**Kick-off: ultraviolet disinfection robot for hospital corridors**

Our customer, a small hospital-hygiene firm, sells to one hospital at a time. It wants a mobile robot that disinfects walls, ceiling and floor with 254 nm ultraviolet light, so that cleaners need not enter infected wards. We expect 20 a year.

**Work.** It follows magnetic tape, 30 to 50 mm wide and already laid, at 0.3 m/s. It runs 6 h with every lamp lit and recharges within 5 h. With the lamp equipment taken off, the same vehicle must carry a 200 kg transport module. Both forms climb 1:12 ramps and cross 10 mm door sills.

**Size.** It parks in existing bays 600 mm wide. Keep it under 1,000 mm long, 1,700 mm high and 110 kg.

**Safety.** Lamps go out when anyone comes near. It stops for a person standing in its path. A broken wire or a crashed program must put out the lamps and stop the drive. It should stay upright under a sideways push of 15% of its weight, 1,350 mm above the floor.

**Surroundings.** Indoors, on mopped floors, wiped with disinfectant, knocked by beds and trolleys. Its own light attacks most plastics.

**Upkeep.** Hospital staff change lamps, which must be standard types, without taking the body apart. With a dead battery, one person must be able to free it and push it away.

**Cost.** Works cost is to stay under US$9,000 each, with no more than US$3,000 of tooling for the whole product. We are a sheet-metal and light machining shop with one welder, and we can't pay for hard moulds.

# The design

The loads come first. The carrier with its lamps should weigh about 87 kg. Adding the 200 kg module without subtracting the lamp equipment gives 287 kg, a safe upper figure. On a 1:12 ramp that weight pulls back with 287 × 9.81 × 0.083 = 234 N, and 2% rolling drag adds 56 N. Two driven wheels of 150 mm must then give 290 / 2 × 0.075 = 10.9 N m each.

**Keeping grip from 87 to 287 kg**

I put two driven wheels near mid-length and steer by their speed difference, with a caster near each corner. A steered drive wheel at the nose would need a steering motor, and would take the room that the floor lamps want.

Six wheels on an uneven floor need suspension. Spring-loaded drive wheels are the usual answer, but the load range defeats them. At a grip of 0.33, each drive wheel must press on the loaded ramp with 145 / 0.33 = 439 N. Springs set for that would make the two wheels carry 878 N, about the bare robot's whole weight, and leave its casters too little load to steady it. So each side gets a rocker, with the drive wheel 210 mm ahead of its pivot and a caster stem 140 mm behind. With the caster trailing 25 mm behind its stem, the wheel takes 165 / 375 = 44% of the pivot load, however large that is. The pivots lie behind every post that carries a load, so weight on the posts can't lift the nose. Rubber buffers stop the rockers at 3.9 degrees each way; a 1:12 ramp uses 2.8.

Each motor gives 0.64 N m. Through 30:1 at 80% that is 15 N m, and 3,000 rpm becomes 0.79 m/s. The gearbox is rated at 30 N m. Two 6204 bearings in the rocker carry the axle, so no weight reaches the gearbox. With the module on, I estimate 461 N on each drive wheel; the axle then sees 461 × 32 mm over 785 mm³, or 19 MPa, at the outer bearing. I mill the rockers from 34.5 mm aluminium 6061, with the bearing and pivot bores cut in one set-up; a welded arm would need boring afterwards anyway.

The frame is two 38 × 25 × 3 steel tubes, three cross members and a 3 mm deck. Half the module's weight, 981 N, acts on each tube 380 mm from the front caster and 165 mm from the pivot. That is 113 N m over about 2,410 mm³, some 47 MPa. A 6.35 mm steel bridge spans the battery and motors and carries six posts. Its ears and rear tongue run into the top in 12 mm radii, the most that its bends leave room for. In 4.76 mm, with 15 mm radii, I estimate 165 MPa there with 200 kg, against a yield of 235; a margin of 1.4 is too thin for jolts at sills. The thicker plate, for 2 kg more, brings that to 165 × (4.76 / 6.35)² = 93 MPa, and the smaller radii raise it to 93 × √(15 / 12) = 104 MPa at most. A loading test must confirm it.

**Light on three sides, wiring on the fourth**

Standard 30 W tubes are 895 mm long. The next common length, 1,200 mm, would bring the robot to about 1,840 mm, over the limit. Five 30 W tubes stand 38 degrees apart round the front half of a tower. Continuing them round the back would take nine and add 120 W: 450 W for 6 h is 2,700 Wh, more than the 2,560 Wh of a 25.6 V, 100 Ah battery. The robot moves forward, so the front half lights the walls on both sides as it comes up to them. A curved aluminium mirror behind the tubes spreads their rear light outward. The back of the tower then holds ballasts and plugs behind a cover.

Two 10 W tubes on a sloping head light the ceiling, and two 8 W tubes under the nose light the floor. Lamps total 186 W and the robot about 330 W, so 6 h takes 1,980 Wh. The ballasts run on 230 V from a 600 W inverter.

The tower's skins are aluminium: the light doesn't harm it, and it weighs a third of steel where weight hurts stability most. The 21 kg battery lies between the motors, 30 mm above the floor.

**Stopping without trusting software**

Relay and contactor coils take their supply through a chain of contacts. Stop buttons and charge socket come first. The laser scanner then holds brakes and drive; the key switch and three presence sensors hold the lamps. The processor can open this chain but can't bridge it, and a lost heartbeat drops the relays.

The scanner hangs under the nose, where the body shades it. Its plane is 104 mm high at its axis and tips down 2 degrees, so it is still 64 mm high 1 m ahead of the nose. Two knobs on the tail lift the spring brakes by cable, with no power.

**Shapes that need no hard moulds**

At 20 a year, the tooling limit settles the skins. Injection moulds are out, and hand-laid laminate takes too much labour for each set. The upper shell and head are 3 mm ABS, vacuum formed over simple tools, with 3 degrees of draft, 5 on the neck, and paint against the ultraviolet. The lower skins are 1.2 mm steel, cut, bent and rolled. Small lamp cowls are printed in ASA. Motors, gearboxes, casters, switchgear and scanner are bought.

Fuses and contactors stand on a rail behind a two-screw door in the tail. Fifteen leads rise from the tail through a rubber plate that holds them off the steel deck; those bound for the nose run forward over the battery in rubber combs. Everything for the tower passes two keyed plugs.

Assembly runs upward. The frame is welded, reamed and coated; drive units, nose tray, battery and boards follow, and the tail's leads are landed while it is open. The steel skins slide on without wires, apart from two earths fitted afterwards. Then come bridge, shell and the bench-built tower, which finds two pilot pins and takes four bolts.

**What holds and what doesn't**

- Disinfection: not shown. The dose that walls, ceiling and floor get at 0.3 m/s has to be worked out from the lamps' 254 nm output, then measured.
- Bay and size: met. It is 542 mm wide over the buffers, 874 long over the tail knobs and 1,533 high, against 600, 1,000 and 1,700.
- Mass: 87 kg estimated against 110; to be weighed.
- Tape and 0.3 m/s: the drive has the speed; tracking is to be tested.
- Running 6 h: met by calculation, with 77% of a new battery; one that has lost more than 23% to age must be replaced. Recharge: 100 Ah takes 4 h at 25 A, which the 30 A socket and fuse allow; the charger is still to be chosen, so this is to be tested.
- Ramp: torque is met, 10.9 against 15 N m. Grip must reach about 0.31 with the module on, so a wet ramp is to be tested.
- Sills: I expect 10 mm bare, to be tested. With 200 kg I expect only 8 mm at 0.3 m/s: missed. Omni wheels of 100 mm must replace the 75 mm casters: in proportion, 8 × 100 / 75 = 10.7 mm, to be tested.
- 200 kg: the rear casters see an estimated 510 N against 785 rated; the bridge is to be tested.
- Sideways push: missed. I estimate tipping at about 12% of its weight, or 102 N, where 15% of 853 N is 128. The rear casters already swing within about 10 mm of the skin's corners, and a wider body would eat into the 29 mm left on each side of the bay. The omni wheels don't swivel, but their two rows of rollers bear by turns, so the inner row must stand 210 mm from the middle, like the drive wheels: 210 / 1,350 = 15.6%, to be tested. Their room, their load rating and the rockers' load split, which sets the grip needed on the ramp and at sills, have to be worked out.
- Person ahead, presence, broken-wire and crashed-program stops: to be tested, each contact in turn and the heartbeat.
- Lamp change: met for tower and head, where tubes snap out sideways; the middle one needs the front sensor off. The floor lamps' guard has four screws that face the floor from under 140 mm up, so that job is to be tested.
- Dead battery: the release is provided; the effort to pull and push is to be tested.
- Knocks, cleaning and ultraviolet: to be tested on painted samples. The printed cowls, lead covers and camera plinth are still bare ASA, and must be painted too.
- Cost: not costed. Parts and labour have to be added up against US$9,000, forming tools and jigs against US$3,000. Formed shells, bent skins, printed cowls and standard tubes serve it.

The scanner misses anything that overhangs its plane, such as a bed frame. A second one on the nose, tilted upward, must hold brakes and drive too; its angle and its shade from the lamps have to be worked out.

Some weak spots stay open. Nothing scans behind, so the robot backs or turns on the spot only by remote control; we must ask the customer whether that will do, or add a rear scanner. A rearward push of about 100 N at the head lifts the nose until the buffers stop it; the pivots must move back, and how far has to be worked out along with the load split. Boards and drive wheels need tower and shell off, and the battery needs the bridge off too; whether the customer's service can live with that is still to be asked.

**Still easy to tip and blind to beds**

The model that follows still has the casters, pivots too far forward, one scanner and bare ASA parts. Each of these holds up every release.

design.py (build123d, millimetres) builds the pieces and their assembly, and ends with product, the parts list, where each made piece names the folder of its shop programs. Its other words: bodies: what moves as one, the first standing still; joins: how the copies of a body hold; joints: a tree, each at 0 in the pose drawn; stops: copies that meet at the end of a range; couples: gears, screws, belts and cables; rolls: how it runs on the floor; cables: drawn only; order: each copy with the way it comes from, and how far; show: about six seconds of the product at work; along: threaded on before the wire is fixed; carries: the load of its use; yearly: how many are made in a year; spec: the ratings, loads, sizes and flows of such a product; drives: what moves each axis; tools: tool points with their payload; unit: two parts of one bought reducer or screw. Part 1 of 4:

FILE: design.py
"""UV-C disinfection robot: a tape-guided carrier with a bolt-on lamp tower. The nose points to -y; the tower's axis is x = y = 0."""
from math import cos, hypot, radians, sin, sqrt, tan

from build123d import *


# ---------------------------------------------------------------- stock and holes
T_MIRROR, T_GUARD, T_SKIN, T_COVER, T_TRAY = 0.76, 0.91, 1.21, 1.52, 1.9
T_WALL, T_DECK, T_HEAVY, T_PLATE = 2.28, 3.04, 4.76, 6.35
CLEAR = {3: 3.4, 4: 4.5, 5: 5.5, 6: 6.6, 8: 9}             # ISO 273 medium
CORE = {3: 2.5, 4: 3.3, 5: 4.2, 6: 5, 8: 6.8, 12: 10.2}    # tap drills
CLINCH = {4: (5.4, 7.9, 2), 5: (6.4, 8.7, 2), 6: (8.7, 11, 4)}  # hardened self-clinching nuts: shank, body, height
EARTH_D, EARTH_L = 5, 12                                   # self-clinching earth studs
PILOT = {2.9: 2.2, 3.5: 2.7}                               # for tapping screws
PANEL_HOLE, PANEL_THREAD, PANEL_KEY = 22.5, 22, 3.2        # IEC 60947-5-1, 22 mm fittings; the key recess reaches 24.1
RELIEF, SEAM = 1.6, 0.5
SIDES = (-1, 1)

# ---------------------------------------------------------------- body
BODY_W, BODY_L, BODY_R, MID_Y = 510, 850, 90, 50
NOSE_Y, TAIL_Y, STEP_Y = MID_Y - BODY_L / 2, MID_Y + BODY_L / 2, -45
SKIRT_Z, NOSE_Z, SHELL_Z, SHELL_TOP, NECK_TOP = 25, 140, 226, 290, 383
SHELL_WALL, SHELL_DRAFT, SHELL_EDGE = 3, 3, 35
NECK_DRAFT, NECK_ROOT, NECK_EDGE = 5, 20, 7
BAND_INSET, BAND_TOP = 5, 237
BUTTON_Y, BUTTON_X, START_Z = -320, 95, 342
REAR_STOP_Y = 2 * MID_Y - BUTTON_Y
VENT_D, VENT_PITCH, VENT_COUNT, VENT_Y, VENT_ROWS = 6.5, 11, 18, 190, (243, 252)
BUFFER_Y, BUFFER_Z, BUFFER_L, BUFFER_SECTION = 365, 30, 165, (36, 24, 16)

# ---------------------------------------------------------------- frame
RAIL_W, RAIL_H, TUBE_WALL, TUBE_R, RAIL_X, RAIL_Z = 38.1, 25.4, 3, 4, 170, 178
CASTER_ROW, ROCKER_L, CASTER_H, CASTER_TRAIL, CASTER_WHEEL = 335, 350, 100, 25, 75   # the front casters stand so far before the axle, the rear ones behind it
RAIL_L, CROSS_L = 2 * CASTER_ROW + 40, 2 * RAIL_X - RAIL_W
CROSS_Y = (MID_Y - CASTER_ROW, STEP_Y - RAIL_H / 2, MID_Y + CASTER_ROW)
CASTERS = [(s * RAIL_X, y) for y in (MID_Y - CASTER_ROW, MID_Y + ROCKER_L) for s in SIDES]
LEG_D, LEG_L, LEG_BORE, LEG_BORE_L, LEG_THREAD = 31, RAIL_Z - CASTER_H, 24, 40, 26
GUSSET_L, GUSSET_H, TRAY_HANGER_W = 40, 28, 244
DECK_Z, DECK_INSET = RAIL_Z + RAIL_H, 4.5
DECK_TOP = DECK_Z + T_DECK
SKIN_TOP = DECK_TOP + T_SKIN
BAY_FRONT, BAY_REAR, BAY_W, BAY_WALL, LAP_TOP = STEP_Y + T_WALL, CROSS_Y[2] - RAIL_H / 2 - T_WALL, 148, 125, 198
WELL_HOLE, WELL_FLANGE, WELL_L = 8, 1.3, 11               # rubber well nuts hold the skirt to the bulkhead and take up the weldment's tolerance
SPLIT_Y = BAY_FRONT + WELL_FLANGE
TAB_W, TAB_REACH, TAB_HOLE = 24, 26, 18
NOSE_TAB_X, NOSE_TABS_Y, TAIL_TAB_X, SKIRT_TABS_Y = 140, (-250, -100), 110, (0, 180, 350)
FLANGE_H, FLANGE_W, HEM_W, SIDE_HEM_Y, TAIL_HEM = 110, 24, 20, (-15, 340), 240
FLANGE_SCREWS = [(s * (BODY_W / 2 - 14), z) for s in SIDES for z in (45, 115)]
PANEL_Y, PANEL_W, PANEL_LOW, PANEL_EAR = TAIL_Y - DECK_INSET, 326, 160, (40, 10)  # the rear panel hangs from the deck's edge, inside the skirt
PANEL_Z, ISOLATOR_X, CHARGE_X, RELEASE_X, RELEASE_Z = 179, 30, 96, 143, 170
PANEL_FITTINGS = [(CHARGE_X, PANEL_Z), (ISOLATOR_X, PANEL_Z), *[(s * RELEASE_X, RELEASE_Z) for s in SIDES]]
PANEL_PASS, ISOLATOR_CASE, ISOLATOR_STUD = 36, (50, 38, 24), (11, 4, 12)  # the skirt's holes round the fittings; the studs' place, radius and length
DOOR_SIZE, DOOR_OPENING, DOOR_SCREW_X = (262, 90), (232, 80), 124     # before fuses, breaker and both rows of terminal screws
REST_L, REST_PAD, REAR_RESTS = 70, 12, [(s * 200, 385) for s in SIDES]  # the shell's deck presses 1.4 into four rubber-tipped posts

# ---------------------------------------------------------------- drive units (local z points outward, y up)
# Each arm is a rocker with a drive wheel at its front end and a caster at its tail. The body rests on the two pivots and the two front casters,
# so that the drive wheels carry a third of the weight or more, and follow the floor 19 up or down from the line of the casters.
# The pivots lie behind every tower post, so that no load on the posts lifts the nose.
WHEEL_D, WHEEL_W, WHEEL_OUT = 150, 40, 40
AXLE_Z, TRACK = WHEEL_D / 2, 2 * (RAIL_X + WHEEL_OUT)
ARM_L, ARM_T, ARM_BOSS, ARM_TOP, ARM_BELLY, ARM_BLEND = 210, 34.5, 41, 45, 22, 24
ARM_SEAT, ARM_SEAT_L, ARM_END = CASTER_H - AXLE_Z, 53, ROCKER_L + 18  # the face that the caster's stem bears on
ARM_WINDOWS = [(76, 4, 52), (146, 8, 48), (255, 18, 26)]  # along, up, diameter
PIVOT_Y, SWING, STOP_ARM = MID_Y + ARM_L, 3.9, 120         # the buffers stand so far from the pivot; they stop the tail 10 above the floor
POST_D, POST_L, POST_FLANGE, POST_FLANGE_T, POST_THREAD, POST_PAD = 19, 34, 30, 3, 15, 15
BEARING_ID, BEARING_OD, BEARING_W, GEAR_PILOT = 20, 47, 14, 4   # 6204-2RS
BEARING_IN = -ARM_T / 2 + GEAR_PILOT
BEARING_OUT = BEARING_IN + 2 * BEARING_W
SHIM_T, SHIM_ID, SHIM_OD = 0.5, 37, 46.85                  # DIN 988, picked to leave the outer rings 0 to 0.1 of end play
CAP_T, CAP_BORE, CAP_RECESS, CAP_RECESS_D, CAP_SPIGOT = 3, 27, 1.5, 41, 46.94
CAP_SPIGOT_L = ARM_T / 2 - BEARING_OUT - SHIM_T
GEAR_BOLTS = [(35 * cos(radians(a)), 35 * sin(radians(a))) for a in (45, 135, 225, 315)]  # 70 mm circle, 60 mm motor frame
GEAR_SIZE, GEAR_DEPTH, GEAR_ROOM, GEAR_NECK, MOTOR_IN, RATIO = 80, 64, 34, 60, 51, 30
MOTOR_X, MOTOR_Z = RAIL_X - MOTOR_IN, AXLE_Z + GEAR_NECK
BRAKE_LEVER, BRAKE_STAY, BRAKE_TURN = 52, 98, 15           # the release cable leaves downward: so far from the motor's axis, above its flange, and turned outward from the rear
MOTOR_WINDOW = (-7, 138)                                   # the deck's opening round the motors and their release cables
HUB_IN, HUB_OUT, COLLAR_D, STUB_D, STUB_END, AXLE_END = 22, 52, 26, 15, -73, 51
AXLE_THREAD, OUTPUT_END, SET_SCREW_Z = 20, -74, -13
AXLE_SEAT_D, AXLE_HUB_D, AXLE_STUB_D = 20.01, 19.98, 14.98  # tight in the bearings; free in wheel and gearbox
CIRCLIP_D, CIRCLIP_T, CIRCLIP_GROOVE = 19, 1.2, 1.3        # DIN 471, 20 mm
AXLE_STEP = BEARING_IN - 3                                 # the gearbox's hollow shaft ends 1 short of this step, and floats on its key
WHEEL_KEY, GEAR_KEY = (6, 22, 3.5, 36.5), (5, 32, 3, -36)  # DIN 6885 A: width, length, depth of keyway, middle
PIN_D, PIN_HEAD, PIN_HEAD_T, PIN_BORE, BUSH_D, BUSH_L, BUSH_FLANGE = 15.96, 22, 3, 16, 20, 14, 1.5
BUSH_PRESS = 0.045                                         # s7 in H7
PIN_GRIP, CLIP_D, CLIP_GROOVE = RAIL_W + 2 * T_PLATE + 1, 12, 1.5   # DIN 6799, 12 mm
PIN_L = PIN_GRIP + 5
LUG_W, LUG_R = 50, 18

# ---------------------------------------------------------------- nose bay and electrics
PILLAR_L = 60
TRAY_TOP = DECK_Z - PILLAR_L
TRAY_Z = TRAY_TOP - T_TRAY
PILLARS = [(s * x, y) for x, y in ((215, -80), (215, -290), (60, -315)) for s in SIDES]
# The scanner hangs head down through the nose tray. Its plane is 104 high at its axis and under 100 from the nose on, and meets the floor 2.8 m ahead.
# It sees 109 degrees to each side, but for the 10 degrees that each front caster's leg hides, outside the robot's path.
SCANNER_Y, SCANNER_Z, SCANNER_W, SCANNER_DIP, SCANNER_PLAY = -238, 165, 60, 2, 2
SCANNER_FEET, SCANNER_HOLES, SCANNER_LEAD_Z = [(s * 18, -288) for s in SIDES], [(s * 22, 0) for s in SIDES], 9
FLOOR_Y, FLOOR_PITCH, FLOOR_DROP, FLOOR_TRAY_W, GUARD_W, GUARD_H = -138, 46, 17, 132, 96, 34
FLOOR_SCREWS = [(s * 125, FLOOR_Y + k * (FLOOR_TRAY_W / 2 - 8)) for s in SIDES for k in SIDES]
LAMP_TRAY_SCREWS = [(s * 135, FLOOR_Y) for s in SIDES]
LEAD_COVER_SIZE, LEAD_COVER_ROOM, LEAD_COVER_WALL = (34, 120, 30), 95, 2.4
FLOOR_LEAD_X, GUIDE_LEAD, FLOOR_FEED, GROMMET_HOLE = 178, (-116, -59), (213, -135), 12
GUIDE_Y, GUIDE_Z, GUIDE_SIZE, GUIDE_SCREW_X, GUIDE_SCREW_Z = -68, 30, (180, 24, 18), 83, 85
INVERTER_Y, INVERTER_SIZE = -130, (200, 90, 55)
INVERTER_FEET = [(s * 108, INVERTER_Y + k * 33) for s in SIDES for k in SIDES]
FAN_PITCH, FAN_T, FAN_BORE = 71.5, 25, 76                  # the fan stands on the deck and blows down onto the inverter's fins
OUTLET_X, OUTLET_Y, OUTLET_SLOT, OUTLET_PITCH, OUTLET_COUNT = 45, -248, (60, 4), 10, 10   # on each side of the scanner
BAY_LEAD_X, BAY_LEAD_HOLE = 126, 32
DIN_Y, DIN_Z, DIN_L, DIN_H, DIN_UNIT = BAY_REAR + T_WALL, 115, 242, 7.5, 36   # EN 60715, 35 mm, behind the rear door
DIN_SCREWS = [(s * 95, DIN_Z) for s in SIDES]
TAP_UNIT = 12                                              # two fuse terminals between the contactors
DIN_X = {"taps": 0, **{name: s * (TAP_UNIT / 2 + DIN_UNIT * (k + 0.5)) for s, row in zip(SIDES, (("lamps", "minus", "breaker"), ("drives", "plus", "main"))) for k, name in enumerate(row)}}
DIN_TOP = DIN_Y + DIN_H
DIN_CATCH = [(17.5, 0), (17.5, -1), (16.9, -1), (16.9, -1.6), (18, -4)]   # round the rail's lip
END_CLAMP = (6, 44, 28)                                    # one against each end of the row
END_CLAMP_X = DIN_X["main"] + (DIN_UNIT - SEAM + END_CLAMP[0]) / 2
LOAD_LOOP_Y, LOAD_LOOP_Z = DIN_TOP + 60, (50, 178)         # the breaker's load lead rises before the minus block, between its terminal screws
LEAD_WINDOW_Y, LEAD_WINDOW, GLAND_LAP, GLAND_T = 417, (232, 28), 10, 3   # a rubber plate shuts the deck's rear window, and holds each lead 5 or more from the steel
GLAND_ROWS = (33, 41)                                      # from the rail
GLANDS = {  # lead: the unit under it, its place across that, its row, its diameter
    "inverter": ("breaker", -9, 0, 6), "mains": ("breaker", 9, 0, 5),
    "left minus": ("minus", -12, 0, 6), "battery minus": ("minus", 0, 0, 7), "right minus": ("minus", 12, 0, 6), "supply minus": ("minus", -6, 1, 2.5), "minus": ("minus", 6, 1, 6),
    "plus": ("lamps", 6, 0, 6), "contactors": ("taps", 0, 0, 5), "left plus": ("drives", -9, 0, 6), "right plus": ("drives", 9, 0, 6), "supply plus": ("plus", 9, 0, 2.5),
    "battery plus": ("main", 11, 0, 7), "charge": ("main", -4, 1, 3), "charge minus": ("main", 4, 1, 5),
}
GLAND_AT = {name: (DIN_X[unit] + across, DIN_TOP + GLAND_ROWS[row]) for name, (unit, across, row, d) in GLANDS.items()}
FLOOR_BALLAST, SMALL_BALLAST, BALLAST = (213, -185), (30, 130, 22), (36, 200, 28)
PAD_T, BATTERY_SIZE, BATTERY_STUD, BATTERY_STUD_H = 3, (140, 408, 215), (55, 300), 24
HANDLE_Y, HANDLE_WELL, HANDLE_BAR = 105, (116, 36, 36), 12
BATTERY_Y, BATTERY_Z = (BAY_FRONT + BAY_REAR) / 2, SKIRT_Z + T_WALL + PAD_T
BATTERY_TOP = BATTERY_Z + BATTERY_SIZE[2]
STRAPS_Y, STRAP_W, STRAP_SCREW_X = (-24, 230), 24, 95
FOAM_T, FOAM_GAP = 6, 4                                    # the foam under each strap is squeezed by a third
STRAP_TOP = BATTERY_TOP + FOAM_GAP + T_DECK
COMB_SIZE, COMB_WEB, COMB_AXIS = (130, 17, 6), 3, 9
HARNESS = {"left driver": 4, "left brake": 4, "shell": 6, "tower signal": 6, "supply": 5, "contactors": 5, "charge": 3, "minus": 6, "plus": 6,
           "earth": 3, "inverter": 6, "mains": 5, "tower": 5, "head": 5, "right brake": 4, "right driver": 4}  # diameters, from left to right
HARNESS_W = sum(HARNESS.values()) + COMB_WEB * (len(HARNESS) - 1)
LANE_X = {name: sum(list(HARNESS.values())[:k]) + COMB_WEB * k + (d - HARNESS_W) / 2 for k, (name, d) in enumerate(HARNESS.items())}
P_CLIP_BORE, P_CLIP_R, P_CLIP_REACH, P_CLIP_T = 12, 7.5, 14, 2
DECK_CLIPS = [(s * 108, 205) for s in SIDES]
LOOM_CLIPS, LOOM_D, LOOM_DROP = [(-205, y) for y in (300, 50, -200)], 4, 5
DRIVER_X, DRIVER_Y, DRIVER_SIZE = 197, 285, (60, 100, 30)
RECEIVER_AT, RECEIVER_SIZE = (-208, -140), (30, 42, 20)
EAR = 6                                                    # screw ears stand this far past a case
EARTH_DECK, EARTH_FORE, EARTH_TRAY = (-115, 335), (200, -230), (-200, -235)
EARTH_NOSE, EARTH_SKIRT = (BODY_W / 2 - TAB_HOLE, -175), (-145, TAIL_Y - TAB_HOLE)   # on tabs that lie on the deck: wired from above, once the skin is home
SPACER_L, BOARD_T, BOARD_HOLE_IN = 10, 1.6, 5
BOARD_Z = DECK_TOP + SPACER_L
CONTROL_AT, CONTROL_SIZE, RELAY_AT, RELAY_SIZE = (-92, -228), (220, 90), (100, -228), (104, 80)
BOX_SIZE, BOX_TAB, BOX_EAVES, BOX_LEAD_Z = (116, 96, 57), 21, 4, 43   # a steel box shuts in the relay board and its 230 V
RELAY_Z = BOARD_Z + T_SKIN
CONTROL_PLUGS = {"supply": (-102, 0), "relays": (102, 0), "receiver": (-85, -38), "scanner": (-60, -38), "guide": (-35, -38),
                 "left driver": (-89, 38), "left brake": (-70, 37), "charge": (-52, 37), "shell": (-29, 38), "tower signal": (-1, 38),
                 "contactors": (25, 38), "fan": (44, 38), "right brake": (64, 37), "right driver": (87, 38)}
RELAY_PLUGS = {"coils": (-10, -33), "mains": (33, 26), "tower": (-33, 26), "head": (-11, 26), "floor": (11, 26)}
BRIDGE_W, BRIDGE_Y, BRIDGE_FOOT, BRIDGE_TOP = 316, (-28, 215), 54, NECK_TOP - SHELL_WALL
BRIDGE_EAR, BRIDGE_TAIL = (58, 11), (230, 255)             # width and end radius of the front ears; width and end of the rear tongue
BRIDGE_ROOT = 12                                           # blends ears and tongue into the bridge's top
BRIDGE_SCREWS = [(s * 201, y) for s in SIDES for y in (-14, 95, 200)]
SHELL_SCREWS = [(s * 90, y) for s in SIDES for y in (-15, 145)]
DUCT_Y, DUCT_HOLE, DUCT_SIZE = 195, 64, (84, 100)
SHELL_SOCKET_AT, SHELL_SOCKET_HOLE, SHELL_LEAD, SHELL_PLUG_Z = (-65, 60), 36, (-50, -75), 22

# ---------------------------------------------------------------- tower
TOWER_R, TOWER_BACK, TOWER_CORNER = 165, 300, 100
TOWER_BOLTS = [(s * x, y) for x, y in ((122, -79), (100, 235)) for s in SIDES]  # in the open between the tubes, and in the mouth of the hatch
TOWER_PILOTS, PILOT_PIN, PILOT_PLAY = [(s * 125, 100) for s in SIDES], (10, 16), 0.5  # they enter the foot plate before it lands
TOWER_POST_D, TOWER_POST_L, TOWER_POST_THREAD, POST_SPIGOT = 18, 42, 18, 12
FOOT_Z = BRIDGE_TOP + TOWER_POST_L
FOOT_TOP = FOOT_Z + T_PLATE
COLLAR_H, KEY_ANGLE = 38, 43
T8_D, T8_L, T8_SHORT, G13 = 26, 894.6, 330, (12.7, 2.4, 7)  # IEC 60061 G13: pin pitch, diameter, length
T5_D, T5_L, G5 = 16, 288, (4.75, 2.4, 6.5)                  # IEC 60061 G5
HOLDER_H, HOLDER_EAR_T, G13_HOLDER, G5_HOLDER = 10, 9, (28, 18), (18, 13)  # body, half the screw pitch
HOLDER_SET = HOLDER_H + 0.5                                # from a holder's seat to the tube's cap, with end play
TUBE_CIRCLE, TUBE_ANGLES, LEAD_HOLE = 138, [38 * k for k in range(-2, 3)], 8
TUBE_Z = FOOT_TOP + T_PLATE + HOLDER_SET
TOP_Z = TUBE_Z + T8_L + HOLDER_SET + T_PLATE
TOP_TOP, SPINE_H = TOP_Z + T_PLATE, TOP_Z - FOOT_TOP
RING_IN, RING_GAP, RING_SCREWS = 106, 6, [(122 * sin(radians(a)), -122 * cos(radians(a))) for a in (-57, -19, 19, 57)]
MIRROR_R, MIRROR_Y, SPINE_LIP, MIRROR_SCREW_X = 94, -8, 28, 150
MIRROR_SCREWS = [(s * MIRROR_SCREW_X, SPINE_H / 2 + k * 400) for s in SIDES for k in (-1, 0, 1)]
SPINE_TABS_Y, COLLAR_TABS_Y, TOWER_TAB_HOLE = (100, 175), (25, 137), 16
TIE_D, TIE_THREAD, TIES = 12.7, 18, [(s * 28, -72) for s in SIDES]
CHANNEL_Y, CHANNEL_W, CHANNEL_LIP, CHANNEL_TAB_X = 130, 184, 28, 45
BALLAST_X, BALLAST_Z = [42 * (k - 1.5) for k in range(4)], 420
SOCKET_X, SOCKET_Z, SOCKET_L, PLUG_L, SIGNAL_DUCT = 68, 110, 24, 50, (0, 40)  # the tower's two plugs
CHANNEL_LEADS = [(BALLAST_X[3], 250), (BALLAST_X[2], 250), (-50, 700)]
FRONT_CLIPS, REAR_CLIPS = ([(s * P_CLIP_REACH, z) for z in heights] for s, heights in ((-1, (240, 620)), (1, (190, 720))))
EARTH_FOOT, EARTH_TOP, EARTH_CHANNEL, EARTH_SPINE, EARTH_COVER, EARTH_COLLAR_X = (-60, 250), (0, 108), (0, 60), (150, 60), (0, 200), -22
HATCH_ANGLE, COVER_ANGLE, HATCH_H, HATCH_LAP = 30, 42, 750, 26                # hatch and cover reach so far round the rear corners
COVER_SCREW_X, REAR_SENSOR_Z, REAR_SENSOR_ANGLE = 45, 820, 45
COVER_TOP_SCREWS, COVER_FOOT_SCREWS = ([(s * COVER_SCREW_X, z) for s in SIDES] for z in (HATCH_H + HATCH_LAP / 2, -T_PLATE - COLLAR_H / 2))
SENSOR_Z, SENSOR_SIZE, HANGER_W, HANGER_Y, HANGER_SCREW_X, SENSOR_LEAD = 1265, (66, 24, 52), 18, -166, 4.5, (22, -153)

# ---------------------------------------------------------------- head
HEAD_Z, HEAD_WALL, HEAD_DRAFT, HEAD_EDGE = TOP_Z + SEAM, 3, 3, 8
SLOPE, SLOPE_Z = 15, 1378                                  # the lamp bed rises from the front of the rim
BED_HALF, BED_FLARE, BED_ROOT, CROWN = 98, 45, 15, ((-170, 1380), (40, 1454), (305, 1498))
HEAD_LAMP_X, TROUGH_S, TROUGH_W, TROUGH_AXIS, TROUGH_END_H = 60, 98, 54, 19, 35
TROUGH_L = T8_SHORT + 2 * HOLDER_SET + 2 * T_COVER
TROUGH_SCREWS, HEAD_LEADS, SLEEVE_D = (50, 260), (-13, TROUGH_L + 8), 7
COWL_L, COWL_SCREWS = 34, [(s * 18, -14) for s in SIDES]
REAR_COWL_L, REAR_COWL_SEAT, COWL_WAY = 17, 6.5, 12
CAMERA_Y, CAMERA_Z, CAMERA_D, CAMERA_H = -121, 1405, 70, 90
CAMERA_S = (CAMERA_Y + TOWER_R) / cos(radians(SLOPE))
PLINTH_SCREW_X, CAMERA_SCREW_Y = 22, 20
BRACKET_W, BRACKET_Y, BRACKET_FOOT = 40, (-45, 232), 24
BRACKET_FEET = [BRACKET_Y[0] - 15, BRACKET_Y[1] + 15]
BED = Plane(origin=(0, -TOWER_R, SLOPE_Z), x_dir=(1, 0, 0), z_dir=(0, -sin(radians(SLOPE)), cos(radians(SLOPE))))

BASE = (Align.CENTER, Align.CENTER, Align.MIN)
HANG = (Align.CENTER, Align.CENTER, Align.MAX)


# ================================================================ sketches and features that pieces share
def level(z):
    return Plane.XY.offset(z)


def upright(y):
    """The plane at y, with local x = x and local y = z; its normal points to the nose."""
    return Plane.XZ.offset(-y)


def seen_from(plane, y, z):
    """A plane of the robot, for a piece whose origin lies at y, z."""
    return Plane(origin=plane.origin - (0, y, z), x_dir=plane.x_dir, z_dir=plane.z_dir)


def pairs(size, inset):
    """The four corners of a rectangle, set in."""
    return [(i * (size[0] / 2 - inset), k * (size[1] / 2 - inset)) for i in SIDES for k in SIDES]


def ears(at, size):
    """The two screw ears of a case that lies along y."""
    return [(at[0], at[1] + k * (size[1] / 2 + EAR)) for k in SIDES]


def shifted(points, at):
    return [(x + at[0], y + at[1]) for x, y in points]


def body_outline(inset=0.0):
    with BuildSketch() as outline:
        with Locations((0, MID_Y)):
            RectangleRounded(BODY_W - 2 * inset, BODY_L - 2 * inset, BODY_R - inset)
    return outline.sketch


def rounded_line(points, radii):
    """Straight runs through the points, with a tangent arc at each corner."""
    points = [Vector(*p) for p in points]
    here = points[0]
    for before, corner, after, r in zip(points, points[1:], points[2:], radii):
        come, go = (corner - before).normalized(), (after - corner).normalized()
        setback = r * come.cross(go).length / (1 + come.dot(go))
        Line(here, corner - come * setback)
        here = corner + go * setback
        TangentArc(corner - come * setback, here, tangent=come)
    Line(here, points[-1])


def tower_outline(inset=0.0):
    """Round in front, with flat sides and two rounded corners behind."""
    r = TOWER_R - inset
    with BuildSketch() as outline:
        with BuildLine():
            ThreePointArc((-r, 0), (0, -r), (r, 0))
            rounded_line([(r, 0), (r, TOWER_BACK - inset), (-r, TOWER_BACK - inset), (-r, 0)], [TOWER_CORNER - inset] * 2)
        make_face()
    return outline.sketch


def folded(corners, t, radii=None):
    """The section of a bent sheet. corners lie on one face, and the metal is on their left; inside radii are t unless given."""
    points = [Vector(*c) for c in corners]
    ways = [(b - a).normalized() for a, b in zip(points, points[1:])]
    lefts = [Vector(-w.Y, w.X) for w in ways]
    mitres = [lefts[0], *((a + b) / (1 + a.dot(b)) for a, b in zip(lefts, lefts[1:])), lefts[-1]]
    other = [p + m * t for p, m in zip(points, mitres)]
    turns_left = [a.cross(b).Z > 0 for a, b in zip(ways, ways[1:])]
    radii = radii or [t] * len(turns_left)
    with BuildSketch() as section:
        with BuildLine():
            rounded_line(points, [r + t * left for r, left in zip(radii, turns_left)])
            rounded_line(other, [r + t * (not left) for r, left in zip(radii, turns_left)])
            Line(points[0], other[0])
            Line(points[-1], other[-1])
        make_face()
    return section.sketch


def holes(points, d, plane=Plane.XY, reach=12):
    """Holes through what lies within reach of the plane."""
    with BuildSketch(plane) as circles:
        with Locations(*points):
            Circle(d / 2)
    extrude(circles.sketch, amount=reach, both=True, mode=Mode.SUBTRACT)


def windows(points, size, corner, plane=Plane.XY, reach=12):
    """Rounded rectangles through what lies within reach of the plane."""
    with BuildSketch(plane) as shapes:
        with Locations(*points):
            RectangleRounded(*size, corner)
    extrude(shapes.sketch, amount=reach, both=True, mode=Mode.SUBTRACT)


def slots(points, length, width, angle, plane=Plane.XY, reach=12):
    with BuildSketch(plane) as shapes:
        with Locations(*points):
            SlotOverall(length, width, rotation=angle)
    extrude(shapes.sketch, amount=reach, both=True, mode=Mode.SUBTRACT)


def panel_holes(points, plane=Plane.XY, reach=12):
    """Holes for 22 mm fittings, each with the recess that keeps its fitting from turning."""
    holes(points, PANEL_HOLE, plane, reach)
    holes(shifted(points, (0, PANEL_HOLE / 2)), PANEL_KEY, plane, reach)


def wall_face(at, way):
    """The plane at that point of an upright wall, looking that way, with local y up."""
    return Plane(origin=at, x_dir=(-way[1], way[0], 0), z_dir=way)


def tab(at, inward, out, width, t, reach):
    """A tab bent inward from a wall's edge, between two reliefs. at lies on the wall's outer face, out points past the edge."""
    plane = Plane(origin=at, x_dir=inward, z_dir=Vector(inward).cross(Vector(out)))
    depth, relief = 2 * t + RELIEF / 2, max(RELIEF, t)
    with BuildSketch(plane) as notch:
        Polygon((-1, 1), (-1, -depth), (t + 0.2, -depth), (t + 0.2, 1), align=None)
    extrude(notch.sketch, amount=width / 2 + relief, both=True, mode=Mode.SUBTRACT)
    extrude(plane * folded([(reach, 0), (0, 0), (0, -depth)], t), amount=width / 2, both=True)


def turned(*outline):
    """Revolves an outline of (radius, z) about z."""
    with BuildSketch(Plane.XZ) as section:
        Polygon(*outline, align=None)
    revolve(section.sketch, Axis.Z)


def creases(part):
    """The edges where two faces meet at an angle."""
    normals = {}
    for face in part.faces():
        for edge in face.edges():
            normals.setdefault(edge, []).append(face.normal_at(edge @ 0.5))
    return [edge for edge, both in normals.items() if both[0].get_angle(both[-1]) > 1]


def drill_point(d):
    return d / 2 / tan(radians(59))


NOSE_SCREWS = [(s * NOSE_TAB_X, NOSE_Y + TAB_HOLE) for s in SIDES] + [(s * (BODY_W / 2 - TAB_HOLE), y) for s in SIDES for y in NOSE_TABS_Y]
SKIRT_SCREWS = [(s * TAIL_TAB_X, TAIL_Y - TAB_HOLE) for s in SIDES] + [(s * (BODY_W / 2 - TAB_HOLE), y) for s in SIDES for y in SKIRT_TABS_Y]
SPINE_SCREWS = [(s * (TOWER_R - TOWER_TAB_HOLE), y) for s in SIDES for y in SPINE_TABS_Y]
TOP_SCREWS = SPINE_SCREWS + [(0, TOWER_BACK - TOWER_TAB_HOLE)]
COLLAR_SCREWS = [(s * (TOWER_R - TOWER_TAB_HOLE), y) for s in SIDES for y in COLLAR_TABS_Y] + [(s * COVER_SCREW_X, TOWER_BACK - TOWER_TAB_HOLE) for s in SIDES]
CHANNEL_SCREWS = [(s * CHANNEL_TAB_X, CHANNEL_Y - TOWER_TAB_HOLE) for s in SIDES]
BRACKET_SCREWS = [(s * HEAD_LAMP_X, y) for s in SIDES for y in BRACKET_FEET]
BOX_SCREWS = [(0, s * (BOX_SIZE[1] / 2 - BOX_TAB + 8)) for s in SIDES]
BOX_LEADS = {name: (x, BOX_SIZE[1] / 2 * (1 if y > 0 else -1)) for name, (x, y) in RELAY_PLUGS.items()}  # each in the wall next to its header
RECEIVER_SCREWS = ears(RECEIVER_AT, RECEIVER_SIZE)
CONTROL_HOLES, RELAY_HOLES = pairs(CONTROL_SIZE, BOARD_HOLE_IN) + pairs((90, 54), 0), pairs(RELAY_SIZE, BOARD_HOLE_IN)
CONTROL_POSTS, RELAY_POSTS = shifted(CONTROL_HOLES, CONTROL_AT), shifted(RELAY_HOLES, RELAY_AT)
BOARD_POSTS = CONTROL_POSTS + RELAY_POSTS
STRAP_SCREWS = [(s * STRAP_SCREW_X, y) for y in STRAPS_Y for s in SIDES]
DRIVER_SCREWS = [p for s in SIDES for p in ears((s * DRIVER_X, DRIVER_Y), DRIVER_SIZE)]
DECK_SCREWS = NOSE_SCREWS + SKIRT_SCREWS + DRIVER_SCREWS + DECK_CLIPS
TRAY_SCREWS = INVERTER_FEET + ears(FLOOR_BALLAST, SMALL_BALLAST) + SCANNER_FEET
GUIDE_SCREWS = [(s * GUIDE_SCREW_X, GUIDE_SCREW_Z) for s in SIDES]
BALLAST_SCREWS = [p for x in BALLAST_X for p in ears((x, BALLAST_Z), BALLAST)]
RESTS = PILLARS[4:] + REAR_RESTS
FLOOR_LAMPS_Y = [FLOOR_Y + k * FLOOR_PITCH / 2 for k in SIDES]
FAN_HOLES = pairs((FAN_PITCH, FAN_PITCH), 0)
BAY_LEADS = [(s * BAY_LEAD_X, INVERTER_Y) for s in SIDES]
DOOR_SCREWS = [(s * DOOR_SCREW_X, DIN_Z) for s in SIDES]
SHELL_BUTTONS = [(k * BUTTON_X, BUTTON_Y) for k in (-1, 0, 1)] + [(0, REAR_STOP_Y)]
LAMP_TRAY_HALF = T5_L / 2 + HOLDER_SET + T_COVER
LEAD_COVER_X = LAMP_TRAY_HALF + SEAM + LEAD_COVER_SIZE[0] / 2
LEAD_COVER_HOLES = [(0, k * (LEAD_COVER_SIZE[1] + LEAD_COVER_ROOM) / 4) for k in SIDES]
LEAD_COVER_SCREWS = [p for s in SIDES for p in shifted(LEAD_COVER_HOLES, (s * LEAD_COVER_X, FLOOR_Y))]
SCANNER_SEAT = Plane(Pos(0, SCANNER_Y, SCANNER_Z) * Rot(SCANNER_DIP, 0, 0))
SCANNER = SCANNER_SEAT.location * Rot(0, 180, 0)
TRAY_LEADS = [(s * FLOOR_LEAD_X, y) for s in SIDES for y in FLOOR_LAMPS_Y] + [GUIDE_LEAD]
TUBE_SEATS = [Rot(0, 0, a) * Pos(0, -TUBE_CIRCLE) for a in TUBE_ANGLES]
TUBES_XY = [(p.position.X, p.position.Y) for p in TUBE_SEATS]
HOLDER_HOLES = [tuple((p * Pos(s * G13_HOLDER[1], 0)).position)[:2] for p in TUBE_SEATS for s in SIDES]
NECK_LEAN = tan(radians(NECK_DRAFT))
START_FACE = Plane(origin=(0, -TOWER_R - (NECK_TOP - START_Z) * NECK_LEAN, START_Z), x_dir=(1, 0, 0), z_dir=(0, -1, NECK_LEAN))
KEY_WAY = Vector(sin(radians(KEY_ANGLE)), -cos(radians(KEY_ANGLE)), 0)
KEY_FACE = wall_face(KEY_WAY * TOWER_R + (0, 0, FOOT_Z - COLLAR_H / 2), tuple(KEY_WAY))
CORNER_WAYS = [Vector(s * sin(radians(REAR_SENSOR_ANGLE)), cos(radians(REAR_SENSOR_ANGLE)), 0) for s in SIDES]
SENSOR_FACES = [wall_face(way * TOWER_CORNER + (s * (TOWER_R - TOWER_CORNER), TOWER_BACK - TOWER_CORNER, FOOT_TOP + REAR_SENSOR_Z), tuple(way)) for s, way in zip(SIDES, CORNER_WAYS)]
VENTS = [(VENT_Y + VENT_PITCH * (k - (VENT_COUNT - 1) / 2), z) for z in VENT_ROWS for k in range(VENT_COUNT)]


# ================================================================ welded frame
def box_tube(width, length):
    with BuildPart() as tube:
        with BuildSketch(Plane.XZ):
            RectangleRounded(width, RAIL_H, TUBE_R)
            RectangleRounded(width - 2 * TUBE_WALL, RAIL_H - 2 * TUBE_WALL, TUBE_R - TUBE_WALL, mode=Mode.SUBTRACT)
        extrude(amount=length / 2, both=True)
    return tube.part


def make_rail():
    return box_tube(RAIL_W, RAIL_L)


def make_cross_member():
    return box_tube(RAIL_H, CROSS_L)


def make_deck():
    with BuildPart() as deck:
        extrude(body_outline(DECK_INSET), amount=T_DECK)
        windows([(0, BATTERY_Y)], (BAY_W + 2, BAY_REAR - BAY_FRONT), 9)       # battery
        windows([(0, sum(MOTOR_WINDOW) / 2)], (CROSS_L + 2, MOTOR_WINDOW[1] - MOTOR_WINDOW[0]), 10)
        holes([(0, INVERTER_Y)], FAN_BORE)
        holes(shifted(FAN_HOLES, (0, INVERTER_Y)), CLEAR[5])
        holes(BAY_LEADS, BAY_LEAD_HOLE)
        windows([(0, LEAD_WINDOW_Y)], LEAD_WINDOW, 6)
        holes([FLOOR_FEED], GROMMET_HOLE)                                     # floor lamp lead
        holes(BOARD_POSTS + RECEIVER_SCREWS, 3)
        holes([EARTH_DECK, EARTH_FORE], EARTH_D)
        holes(PILLARS, CLEAR[6])
        for d, points in ((4, DECK_SCREWS), (5, STRAP_SCREWS), (6, BRIDGE_SCREWS + REAR_RESTS)):
            holes(points, CLINCH[d][0])
    return deck.part


def make_bulkhead():
    half, top = BODY_W / 2 - T_SKIN - 1, RAIL_Z - SEAM
    right = [(half, SKIRT_Z), (half, top), (CROSS_L / 2 - 1, top), (CROSS_L / 2 - 1, LAP_TOP)]
    with BuildPart() as wall:
        with BuildSketch(Plane.XZ) as face:
            Polygon(*right, *[(-x, z) for x, z in reversed(right)], align=None)
            fillet(face.vertices(), 2)
        extrude(amount=-T_WALL)
        holes(FLANGE_SCREWS, CLEAR[5], Plane.XZ)
        holes(GUIDE_SCREWS, CLINCH[4][0], Plane.XZ)
    return wall.part


def make_battery_tray():
    """Its deep walls brace bulkhead and hanger, so that the battery's weight can't sway them."""
    half, length = BAY_W / 2, BAY_REAR - BAY_FRONT
    with BuildPart() as tray:
        extrude(Plane.XZ * folded([(-half, BAY_WALL), (-half, 0), (half, 0), (half, BAY_WALL)], T_WALL), amount=length / 2, both=True)
        windows([(k * 125, BAY_WALL / 2) for k in (-1, 0, 1)], (85, 65), 20, Plane.YZ, BAY_W)
    return tray.part


def make_tray_hanger():
    """Carries the rear end of the battery tray, and the rail with fuses and switchgear."""
    foot, top, waist = BAY_W / 2 + 4, TRAY_HANGER_W / 2, DIN_Z - SKIRT_Z - 15
    right = [(foot, 0), (foot, waist - 25), (top, waist), (top, LAP_TOP - SKIRT_Z)]
    with BuildPart() as hanger:
        with BuildSketch(Plane.XZ) as face:
            Polygon(*right, *[(-x, z) for x, z in reversed(right)], align=None)
            fillet(face.vertices(), 2)
            with Locations((0, waist / 2 + 5)):
                RectangleRounded(BAY_W - 50, 45, 20, mode=Mode.SUBTRACT)
        extrude(amount=-T_WALL)
        holes(shifted(DIN_SCREWS, (0, -SKIRT_Z)), CLINCH[4][0], Plane.XZ)
    return hanger.part


def make_rear_panel():
    """Carries isolator, charge socket and release knobs on the frame, so that they are wired before the skirt goes on, and stay when it comes off."""
    half, (ear, drop) = PANEL_W / 2, PANEL_EAR
    right = [(half - ear - drop, PANEL_LOW), (half - ear, PANEL_LOW - drop), (half, PANEL_LOW - drop), (half, DECK_Z)]
    with BuildPart() as panel:
        with BuildSketch(Plane.XZ) as face:
            Polygon(*right, *[(-x, z) for x, z in reversed(right)], align=None)
            fillet(face.vertices().filter_by(lambda v: v.Y < DECK_Z - 1), 3)
        extrude(amount=T_DECK)
        panel_holes(PANEL_FITTINGS, Plane.XZ)
    return panel.part


def make_pivot_lug():
    top = LAP_TOP - AXLE_Z
    with BuildPart() as lug:
        with BuildSketch() as face:
            Polygon((-LUG_R, -LUG_R), (LUG_R, -LUG_R), (LUG_W / 2, top), (-LUG_W / 2, top), align=None)
            fillet(face.vertices().group_by(Axis.Y)[0], LUG_R - 2)
            fillet(face.vertices().group_by(Axis.Y)[-1], 3)
        extrude(amount=T_PLATE)
        holes([(0, 0)], PIN_BORE)
    return lug.part


def make_caster_leg():
    r, floor = LEG_D / 2, LEG_L - LEG_BORE_L
    with BuildPart() as leg:
        turned((6, 0), (r - 1, 0), (r, 1), (r, LEG_L), (LEG_BORE / 2, LEG_L), (LEG_BORE / 2, floor),
               (CORE[12] / 2, floor), (CORE[12] / 2, LEG_THREAD), (6, LEG_THREAD))
    return leg.part


def make_leg_gusset():
    """Takes a sideways knock from a caster's leg into the cross member."""
    with BuildPart() as gusset:
        with BuildSketch(Plane.XZ):
            Polygon((0, 0), (0, -GUSSET_H), (5, -GUSSET_H), (GUSSET_L, -5), (GUSSET_L, 0), align=None)
        extrude(amount=T_HEAVY / 2, both=True)
    return gusset.part


def make_stop_post():
    """Carries a rubber buffer over the arm; its thin flange is welded to the rail."""
    r, core = POST_D / 2, CORE[6] / 2
    with BuildPart() as post:
        turned((3, 0), (r - 1, 0), (r, 1), (r, POST_L - POST_FLANGE_T), (POST_FLANGE / 2, POST_L - POST_FLANGE_T), (POST_FLANGE / 2, POST_L),
               (0, POST_L), (0, POST_THREAD + 4 + drill_point(CORE[6])), (core, POST_THREAD + 4), (core, POST_THREAD), (3, POST_THREAD))
    return post.part


# ================================================================ drive unit
def arm_belly():
    """The arm's underside, from the bearing boss past the pivot to the caster's seat."""
    return [(ARM_BOSS, -ARM_BOSS), (ARM_L + 10, -ARM_BELLY), (ARM_END - ARM_SEAT_L, ARM_SEAT), (ARM_END, ARM_SEAT)]


def arm_outline():
    with BuildSketch() as outline:
        Polygon((-ARM_BOSS, -ARM_BOSS), *arm_belly(), (ARM_END, ARM_TOP), (-ARM_BOSS, ARM_TOP), align=None)
        fillet(outline.vertices().filter_by(lambda v: v.X < ARM_END - 1), ARM_BLEND)
        fillet(outline.vertices().group_by(Axis.X)[-1], 3)
    return outline.sketch


def make_suspension_arm():
    with BuildPart() as arm:
        extrude(arm_outline(), amount=ARM_T / 2, both=True)
        holes([(0, 0)], BEARING_OD, reach=ARM_T)
        holes([(ARM_L, 0)], BUSH_D, reach=ARM_T)
        chamfer(arm.edges().filter_by(GeomType.CIRCLE).filter_by(lambda e: e.is_closed), 0.5)
        holes(GEAR_BOLTS, CLEAR[6], reach=ARM_T)
        for x, y, d in ARM_WINDOWS:
            holes([(x, y)], d, reach=ARM_T)
        holes([(ROCKER_L, 0)], 12, upright(ARM_TOP), ARM_TOP)
    return arm.part


def make_bearing_cap():
    spigot, r = CAP_SPIGOT_L, CAP_SPIGOT / 2
    with BuildPart() as cap:
        turned((CAP_RECESS_D / 2, -spigot), (r - 0.5, -spigot), (r, 0.5 - spigot), (r, 0), (ARM_BOSS, 0), (ARM_BOSS, CAP_T),
               (CAP_BORE / 2, CAP_T), (CAP_BORE / 2, CAP_RECESS - spigot), (CAP_RECESS_D / 2, CAP_RECESS - spigot))
        holes(GEAR_BOLTS, CLEAR[6])
    return cap.part


def make_axle():
    """The bearings' inner rings lie between its collar and a circlip; nothing else holds it lengthwise."""
    stub, seat, hub = AXLE_STUB_D / 2, AXLE_SEAT_D / 2, AXLE_HUB_D / 2
    outer, groove = AXLE_END - AXLE_THREAD, BEARING_IN - CIRCLIP_GROOVE
    with BuildPart() as axle:
        turned((0, STUB_END + 2), (2, STUB_END), (stub - 1, STUB_END), (stub, STUB_END + 1), (stub, AXLE_STEP), (seat - 0.4, AXLE_STEP), (seat, AXLE_STEP + 0.4),
               (seat, groove), (CIRCLIP_D / 2, groove), (CIRCLIP_D / 2, BEARING_IN), (seat, BEARING_IN), (seat, BEARING_OUT),
               (COLLAR_D / 2, BEARING_OUT), (COLLAR_D / 2, HUB_IN), (hub, HUB_IN), (hub, AXLE_END - 1), (hub - 1, AXLE_END),
               (4, AXLE_END), (4, outer), (CORE[8] / 2, outer), (CORE[8] / 2, outer - 4), (0, outer - 4 - drill_point(CORE[8])))
        for (width, length, depth, middle), d in ((WHEEL_KEY, BEARING_ID), (GEAR_KEY, STUB_D)):
            slots([(0, middle)], length, width, 90, upright(d / 2), depth)
    return axle.part


def make_pivot_pin():
    r = PIN_D / 2
    with BuildPart() as pin:
        turned((0, PIN_HEAD_T), (PIN_HEAD / 2, PIN_HEAD_T), (PIN_HEAD / 2, 0), (r, 0), (r, -PIN_GRIP), (CLIP_D / 2, -PIN_GRIP),
               (CLIP_D / 2, -PIN_GRIP - CLIP_GROOVE), (r, -PIN_GRIP - CLIP_GROOVE), (r, 1 - PIN_L), (r - 1, -PIN_L), (0, -PIN_L))
    return pin.part


def make_wheel_washer():
    with BuildPart() as washer:
        Cylinder(16, T_DECK, align=BASE)
        holes([(0, 0)], CLEAR[8])
    return washer.part


# ================================================================ skin of the body
def wrap(inset, end_y, cut_y, z0, z1):
    """One half of a band round the body: from the cut, round the nose or the tail, and back."""
    half, way = BODY_W / 2 - inset, 1 if end_y > cut_y else -1
    corners = [(way * half, cut_y), (way * half, end_y - way * inset), (-way * half, end_y - way * inset), (-way * half, cut_y)]
    extrude(level(z0) * folded(corners, T_SKIN, [BODY_R - inset - T_SKIN] * 2), amount=z1 - z0, dir=(0, 0, 1))


def side_tabs(inset, places_y, z, out):
    for s in SIDES:
        for y in places_y:
            tab((s * (BODY_W / 2 - inset), y, z), (-s, 0, 0), (0, 0, out), TAB_W, T_SKIN, TAB_REACH - inset)


def make_nose_band():
    with BuildPart() as band:
        wrap(0, NOSE_Y, SPLIT_Y - SEAM, NOSE_Z - SKIN_TOP, 0)
        side_tabs(0, NOSE_TABS_Y, 0, 1)
        for s in SIDES:
            tab((s * NOSE_TAB_X, NOSE_Y, 0), (0, 1, 0), (0, 0, 1), TAB_W, T_SKIN, TAB_REACH)
        tab((BODY_W / 2, EARTH_NOSE[1], 0), (-1, 0, 0), (0, 0, 1), TAB_W, T_SKIN, TAB_REACH)
        holes(NOSE_SCREWS, CLEAR[5])
        holes([EARTH_NOSE], EARTH_D)
    return band.part


def make_skirt():
    """Its lower edge is turned in, against kicks. It carries no lead, and slides on over the rear panel's fittings."""
    rear, low = upright(TAIL_Y).shift_origin((0, TAIL_Y, -SKIN_TOP)), SKIRT_Z - SKIN_TOP
    with BuildPart() as skirt:
        wrap(0, TAIL_Y, SPLIT_Y, low, 0)
        side_tabs(0, SKIRT_TABS_Y, 0, 1)
        for s in SIDES:
            tab((s * TAIL_TAB_X, TAIL_Y, 0), (0, -1, 0), (0, 0, 1), TAB_W, T_SKIN, TAB_REACH)
            tab((s * BODY_W / 2, SPLIT_Y, low + FLANGE_H / 2), (-s, 0, 0), (0, -1, 0), FLANGE_H, T_SKIN, FLANGE_W)
            tab((s * BODY_W / 2, sum(SIDE_HEM_Y) / 2, low), (-s, 0, 0), (0, 0, -1), SIDE_HEM_Y[1] - SIDE_HEM_Y[0], T_SKIN, HEM_W)
        tab((0, TAIL_Y, low), (0, -1, 0), (0, 0, -1), TAIL_HEM, T_SKIN, HEM_W)
        tab((EARTH_SKIRT[0], TAIL_Y, 0), (0, -1, 0), (0, 0, 1), TAB_W, T_SKIN, TAB_REACH)
        holes(SKIRT_SCREWS, CLEAR[5])
        holes([EARTH_SKIRT], EARTH_D)
        holes(shifted(FLANGE_SCREWS, (0, -SKIN_TOP)), WELL_HOLE, upright(SPLIT_Y))
        holes(PANEL_FITTINGS, PANEL_PASS, rear)
        windows([(0, DIN_Z)], DOOR_OPENING, 4, rear)
        holes(DOOR_SCREWS, CLINCH[4][0], rear)
    return skirt.part


def make_fuse_door():
    """Two screws open the way to the breaker, the fuses and every terminal screw on the rail."""
    with BuildPart() as door:
        with BuildSketch():
            RectangleRounded(*DOOR_SIZE, 10)
        extrude(amount=T_SKIN)
        holes(shifted(DOOR_SCREWS, (0, -DIN_Z)), CLEAR[4])
    return door.part


def make_front_waist():
    """The dark band round the nose. It reaches up behind the shell's rim, and shuts the boards off from spray."""
    with BuildPart() as band:
        wrap(BAND_INSET, NOSE_Y, SPLIT_Y - SEAM, 0, BAND_TOP - SKIN_TOP)
        side_tabs(BAND_INSET, NOSE_TABS_Y, 0, -1)
        for s in SIDES:
            tab((s * NOSE_TAB_X, NOSE_Y + BAND_INSET, 0), (0, 1, 0), (0, 0, -1), TAB_W, T_SKIN, TAB_REACH - BAND_INSET)
        holes(NOSE_SCREWS, CLEAR[5])
    return band.part


def make_rear_waist():
    with BuildPart() as band:
        wrap(BAND_INSET, TAIL_Y, SPLIT_Y, 0, BAND_TOP - SKIN_TOP)
        side_tabs(BAND_INSET, SKIRT_TABS_Y, 0, -1)
        for s in SIDES:
            tab((s * TAIL_TAB_X, TAIL_Y - BAND_INSET, 0), (0, -1, 0), (0, 0, -1), TAB_W, T_SKIN, TAB_REACH - BAND_INSET)
        holes(SKIRT_SCREWS, CLEAR[5])
    return band.part


def make_corner_buffer():
    foot, crown, height = BUFFER_SECTION
    with BuildPart() as buffer:
        with BuildSketch():
            Polygon((0, -foot / 2), (height, -crown / 2), (height, crown / 2), (0, foot / 2), align=None)
        extrude(amount=BUFFER_L)
    return buffer.part


def shell_body(inset=0.0, below=0.0):
    """The upper shell as a solid, set in from its outer face and carried on below its rim."""
    deck, top = SHELL_TOP - SHELL_Z - inset, NECK_TOP - SHELL_Z - inset
    sunk = deck - 10
    with BuildPart() as solid:
        extrude(level(-below) * body_outline(inset - below * tan(radians(SHELL_DRAFT))), amount=deck + below, taper=SHELL_DRAFT)
        fillet(solid.edges().group_by(Axis.Z)[-1], SHELL_EDGE - inset)
        extrude(level(sunk) * tower_outline(inset - (NECK_TOP - SHELL_Z - sunk) * NECK_LEAN), amount=top - sunk, taper=NECK_DRAFT)
        fillet(solid.edges().group_by(Axis.Z)[-1], NECK_EDGE - inset)
        flat = solid.faces().filter_by(Plane.XY).filter_by(lambda f: abs(f.center().Z - deck) < 0.01)[0]
        fillet(flat.inner_wires()[0].edges(), NECK_ROOT + inset)
    return solid.part

def make_upper_shell():
    top = level(NECK_TOP - SHELL_Z)
    with BuildPart() as shell:
        add(shell_body())
        add(shell_body(SHELL_WALL, 1), mode=Mode.SUBTRACT)
        panel_holes(SHELL_BUTTONS, level(SHELL_TOP - SHELL_Z))
        panel_holes([(0, 0)], seen_from(START_FACE, 0, SHELL_Z))
        holes(shifted(VENTS, (0, -SHELL_Z)), VENT_D, Plane.YZ, BODY_W)
        holes(TOWER_BOLTS + TOWER_PILOTS, TOWER_POST_D + 4, top, 5)
        holes([SHELL_SOCKET_AT], SHELL_SOCKET_HOLE, top, 5)
        holes([SHELL_LEAD], GROMMET_HOLE, top, 5)
        holes(SHELL_SCREWS, CLEAR[5], top, 5)
        windows([(0, DUCT_Y)], DUCT_SIZE, 15, top, 5)
    return shell.part


# ================================================================ nose bay
def make_nose_tray():
    with BuildPart() as tray:
        with BuildSketch() as face:
            add(body_outline(T_SKIN + 2))
            with Locations((0, STEP_Y - 2)):
                Rectangle(BODY_W, BODY_L, align=(Align.CENTER, Align.MIN), mode=Mode.SUBTRACT)
            fillet(face.vertices().group_by(Axis.Y)[-1], 3)
        extrude(amount=T_TRAY)
        holes(CASTERS[:2], LEG_D + 5)
        holes(PILLARS, CLEAR[6])
        holes(TRAY_LEADS, GROMMET_HOLE)
        holes(FLOOR_SCREWS + LAMP_TRAY_SCREWS + TRAY_SCREWS, CLINCH[4][0])
        holes(LEAD_COVER_SCREWS, CLEAR[4])
        slots([(s * (OUTLET_X + OUTLET_PITCH * k), OUTLET_Y) for s in SIDES for k in range(OUTLET_COUNT)], *OUTLET_SLOT, 90)  # the inverter's air leaves here
        windows([(0, SCANNER_Y + (SCANNER_Z - TRAY_Z) * tan(radians(SCANNER_DIP)))], (SCANNER_W + 2 * SCANNER_PLAY,) * 2, 5)
        holes([EARTH_TRAY], EARTH_D)
    return tray.part


def make_lamp_tray():
    """Mirror over the two floor lamps; its ends carry their holders. It has screws of its own, and stays up when the guard comes off."""
    half = LAMP_TRAY_HALF
    with BuildPart() as tray:
        extrude(Plane.XZ * folded([(half, -FLOOR_DROP - 12), (half, 0), (-half, 0), (-half, -FLOOR_DROP - 12)], T_COVER), amount=FLOOR_TRAY_W / 2, both=True)
        holes(shifted(FLOOR_SCREWS + LAMP_TRAY_SCREWS, (0, -FLOOR_Y)), CLEAR[4])
        holes(shifted(INVERTER_FEET, (0, -FLOOR_Y)), 10)                      # room for the nose tray's nuts
        holes([(y - FLOOR_Y, -FLOOR_DROP) for y in FLOOR_LAMPS_Y], LEAD_HOLE, Plane.YZ, half + 1)
        holes([(y - FLOOR_Y + s * G5_HOLDER[1], -FLOOR_DROP) for y in FLOOR_LAMPS_Y for s in SIDES], CLEAR[3], Plane.YZ, half + 1)
    return tray.part


def make_lamp_guard():
    half, foot, length = GUARD_W / 2, FLOOR_TRAY_W / 2, T5_L - 8
    with BuildPart() as guard:
        section = [(foot, 0), (half, 0), (half, -GUARD_H), (-half, -GUARD_H), (-half, 0), (-foot, 0)]
        extrude(Plane.YZ * folded(section, T_GUARD), amount=length / 2, both=True)
        holes(shifted(FLOOR_SCREWS, (0, -FLOOR_Y)), CLEAR[4], reach=3)
        windows([(54 * k, 0) for k in range(-2, 3)], (50, GUARD_W - 16), 4, level(-GUARD_H), 3)
    return guard.part


def make_lead_cover():
    """Shuts in the floor lamps' leads between an end of the lamp tray, toward -x, and the nose tray above."""
    width, length, height = LEAD_COVER_SIZE
    with BuildPart() as cover:
        Box(width, length, height, align=HANG)
        fillet(cover.edges().filter_by(Axis.Z).group_by(Axis.X)[-1], 6)
        with Locations((-LEAD_COVER_WALL, 0, LEAD_COVER_WALL)):
            Box(width, LEAD_COVER_ROOM, height, align=HANG, mode=Mode.SUBTRACT)
        holes(LEAD_COVER_HOLES, PILOT[3.5], reach=13)
    return cover.part


def make_scanner_bracket():
    """Stands on the nose tray before the scanner, and reaches over its base."""
    height = lambda y: SCANNER_Z - TRAY_TOP + (y - SCANNER_Y) * tan(radians(SCANNER_DIP))
    toe, wall, end = SCANNER_FEET[0][1] - 8, SCANNER_Y - SCANNER_W / 2 - 4, SCANNER_Y + SCANNER_W / 2 - 6
    with BuildPart() as bracket:
        extrude(Plane.YZ * folded([(toe, 0), (wall, 0), (wall, height(wall)), (end, height(end))], T_TRAY), amount=SCANNER_W / 2, both=True)
        holes(SCANNER_FEET, CLEAR[4], reach=3)
        holes(SCANNER_HOLES, CLEAR[3], seen_from(SCANNER_SEAT, 0, TRAY_TOP), 3)
    return bracket.part


def make_guide_bracket():
    """Aluminium, so that it leaves the tape's field alone; the slots set the sensor's height."""
    foot = GUIDE_Z + GUIDE_SIZE[2]
    with BuildPart() as bracket:
        extrude(Plane.YZ * folded([(-34, 0), (0, 0), (0, GUIDE_SCREW_Z - foot + 16)], T_TRAY), amount=GUIDE_SIZE[0] / 2 + 2, both=True)
        holes([(s * GUIDE_SCREW_X, GUIDE_Y - STEP_Y) for s in SIDES], CLEAR[4], reach=3)
        slots([(s * GUIDE_SCREW_X, GUIDE_SCREW_Z - foot) for s in SIDES], 18, CLEAR[4], 90, Plane.XZ, 3)
    return bracket.part


def make_battery_pad():
    with BuildPart() as pad:
        with BuildSketch():
            RectangleRounded(BATTERY_SIZE[0] - 8, BATTERY_SIZE[1] - 8, 5)
        extrude(amount=PAD_T)
    return pad.part


def make_battery_strap():
    half, foot, top = BATTERY_SIZE[0] / 2 + 5, STRAP_SCREW_X + 10, STRAP_TOP - T_DECK - DECK_TOP
    with BuildPart() as strap:
        extrude(Plane.XZ * folded([(-foot, 0), (-half, 0), (-half, top), (half, top), (half, 0), (foot, 0)], T_DECK), amount=STRAP_W / 2, both=True)
        holes([(s * STRAP_SCREW_X, 0) for s in SIDES], CLEAR[5], reach=4)
    return strap.part


def make_strap_foam():
    """At its free thickness, so it reaches into the battery by what it is squeezed."""
    with BuildPart() as foam:
        with BuildSketch():
            RectangleRounded(BATTERY_SIZE[0] - 8, STRAP_W - 2, 2)
        extrude(amount=FOAM_T)
    return foam.part


def make_cable_comb():
    """Stands on a battery strap; each cable is pushed down into its own keyhole."""
    width, height, t = COMB_SIZE
    with BuildPart() as comb:
        with BuildSketch():
            Rectangle(width, height, align=(Align.CENTER, Align.MIN))
            for name, d in HARNESS.items():
                with Locations((LANE_X[name], COMB_AXIS)):
                    Circle(d / 2, mode=Mode.SUBTRACT)
                    Rectangle(d / 2, height, align=(Align.CENTER, Align.MIN), mode=Mode.SUBTRACT)
        extrude(amount=t)
    return comb.part


def make_gland_plate():
    """Lies on the deck over its rear window. Each lead is threaded through a hole of its own size."""
    with BuildPart() as plate:
        with BuildSketch():
            with Locations((0, LEAD_WINDOW_Y)):
                RectangleRounded(LEAD_WINDOW[0] + 2 * GLAND_LAP, LEAD_WINDOW[1] + 2 * GLAND_LAP, 6)
            for name, (unit, across, row, d) in GLANDS.items():
                with Locations(GLAND_AT[name]):
                    Circle(d / 2, mode=Mode.SUBTRACT)
        extrude(amount=GLAND_T)
    return plate.part


def make_relay_box():
    """Floor, front and rear wall of the relay board's box. The board's spacers hold it to the deck, the leads enter by grommets, and two tabs carry the cover."""
    width, half, height = BOX_SIZE[0], BOX_SIZE[1] / 2, BOX_SIZE[2]
    with BuildPart() as box:
        extrude(Plane.YZ * folded([(-half, height), (-half, 0), (half, 0), (half, height)], T_SKIN), amount=width / 2, both=True)
        for s in SIDES:
            tab((0, s * half, height), (0, -s, 0), (0, 0, 1), TAB_W, T_SKIN, BOX_TAB)
        holes(BOX_SCREWS, CLINCH[4][0], level(height), 3)
        holes(RELAY_HOLES, CLEAR[3], reach=3)
        for x, y in BOX_LEADS.values():
            holes([(x, BOX_LEAD_Z)], GROMMET_HOLE, upright(y), 3)
    return box.part


def make_relay_cover():
    """Roof and sides of the box; it lifts off with the leads in place."""
    half, top = BOX_SIZE[0] / 2 + SEAM, BOX_SIZE[2]
    with BuildPart() as cover:
        extrude(Plane.XZ * folded([(-half, SEAM), (-half, top), (half, top), (half, SEAM)], T_SKIN), amount=BOX_SIZE[1] / 2 + BOX_EAVES, both=True)
        holes(BOX_SCREWS, CLEAR[4], level(top), 3)
    return cover.part
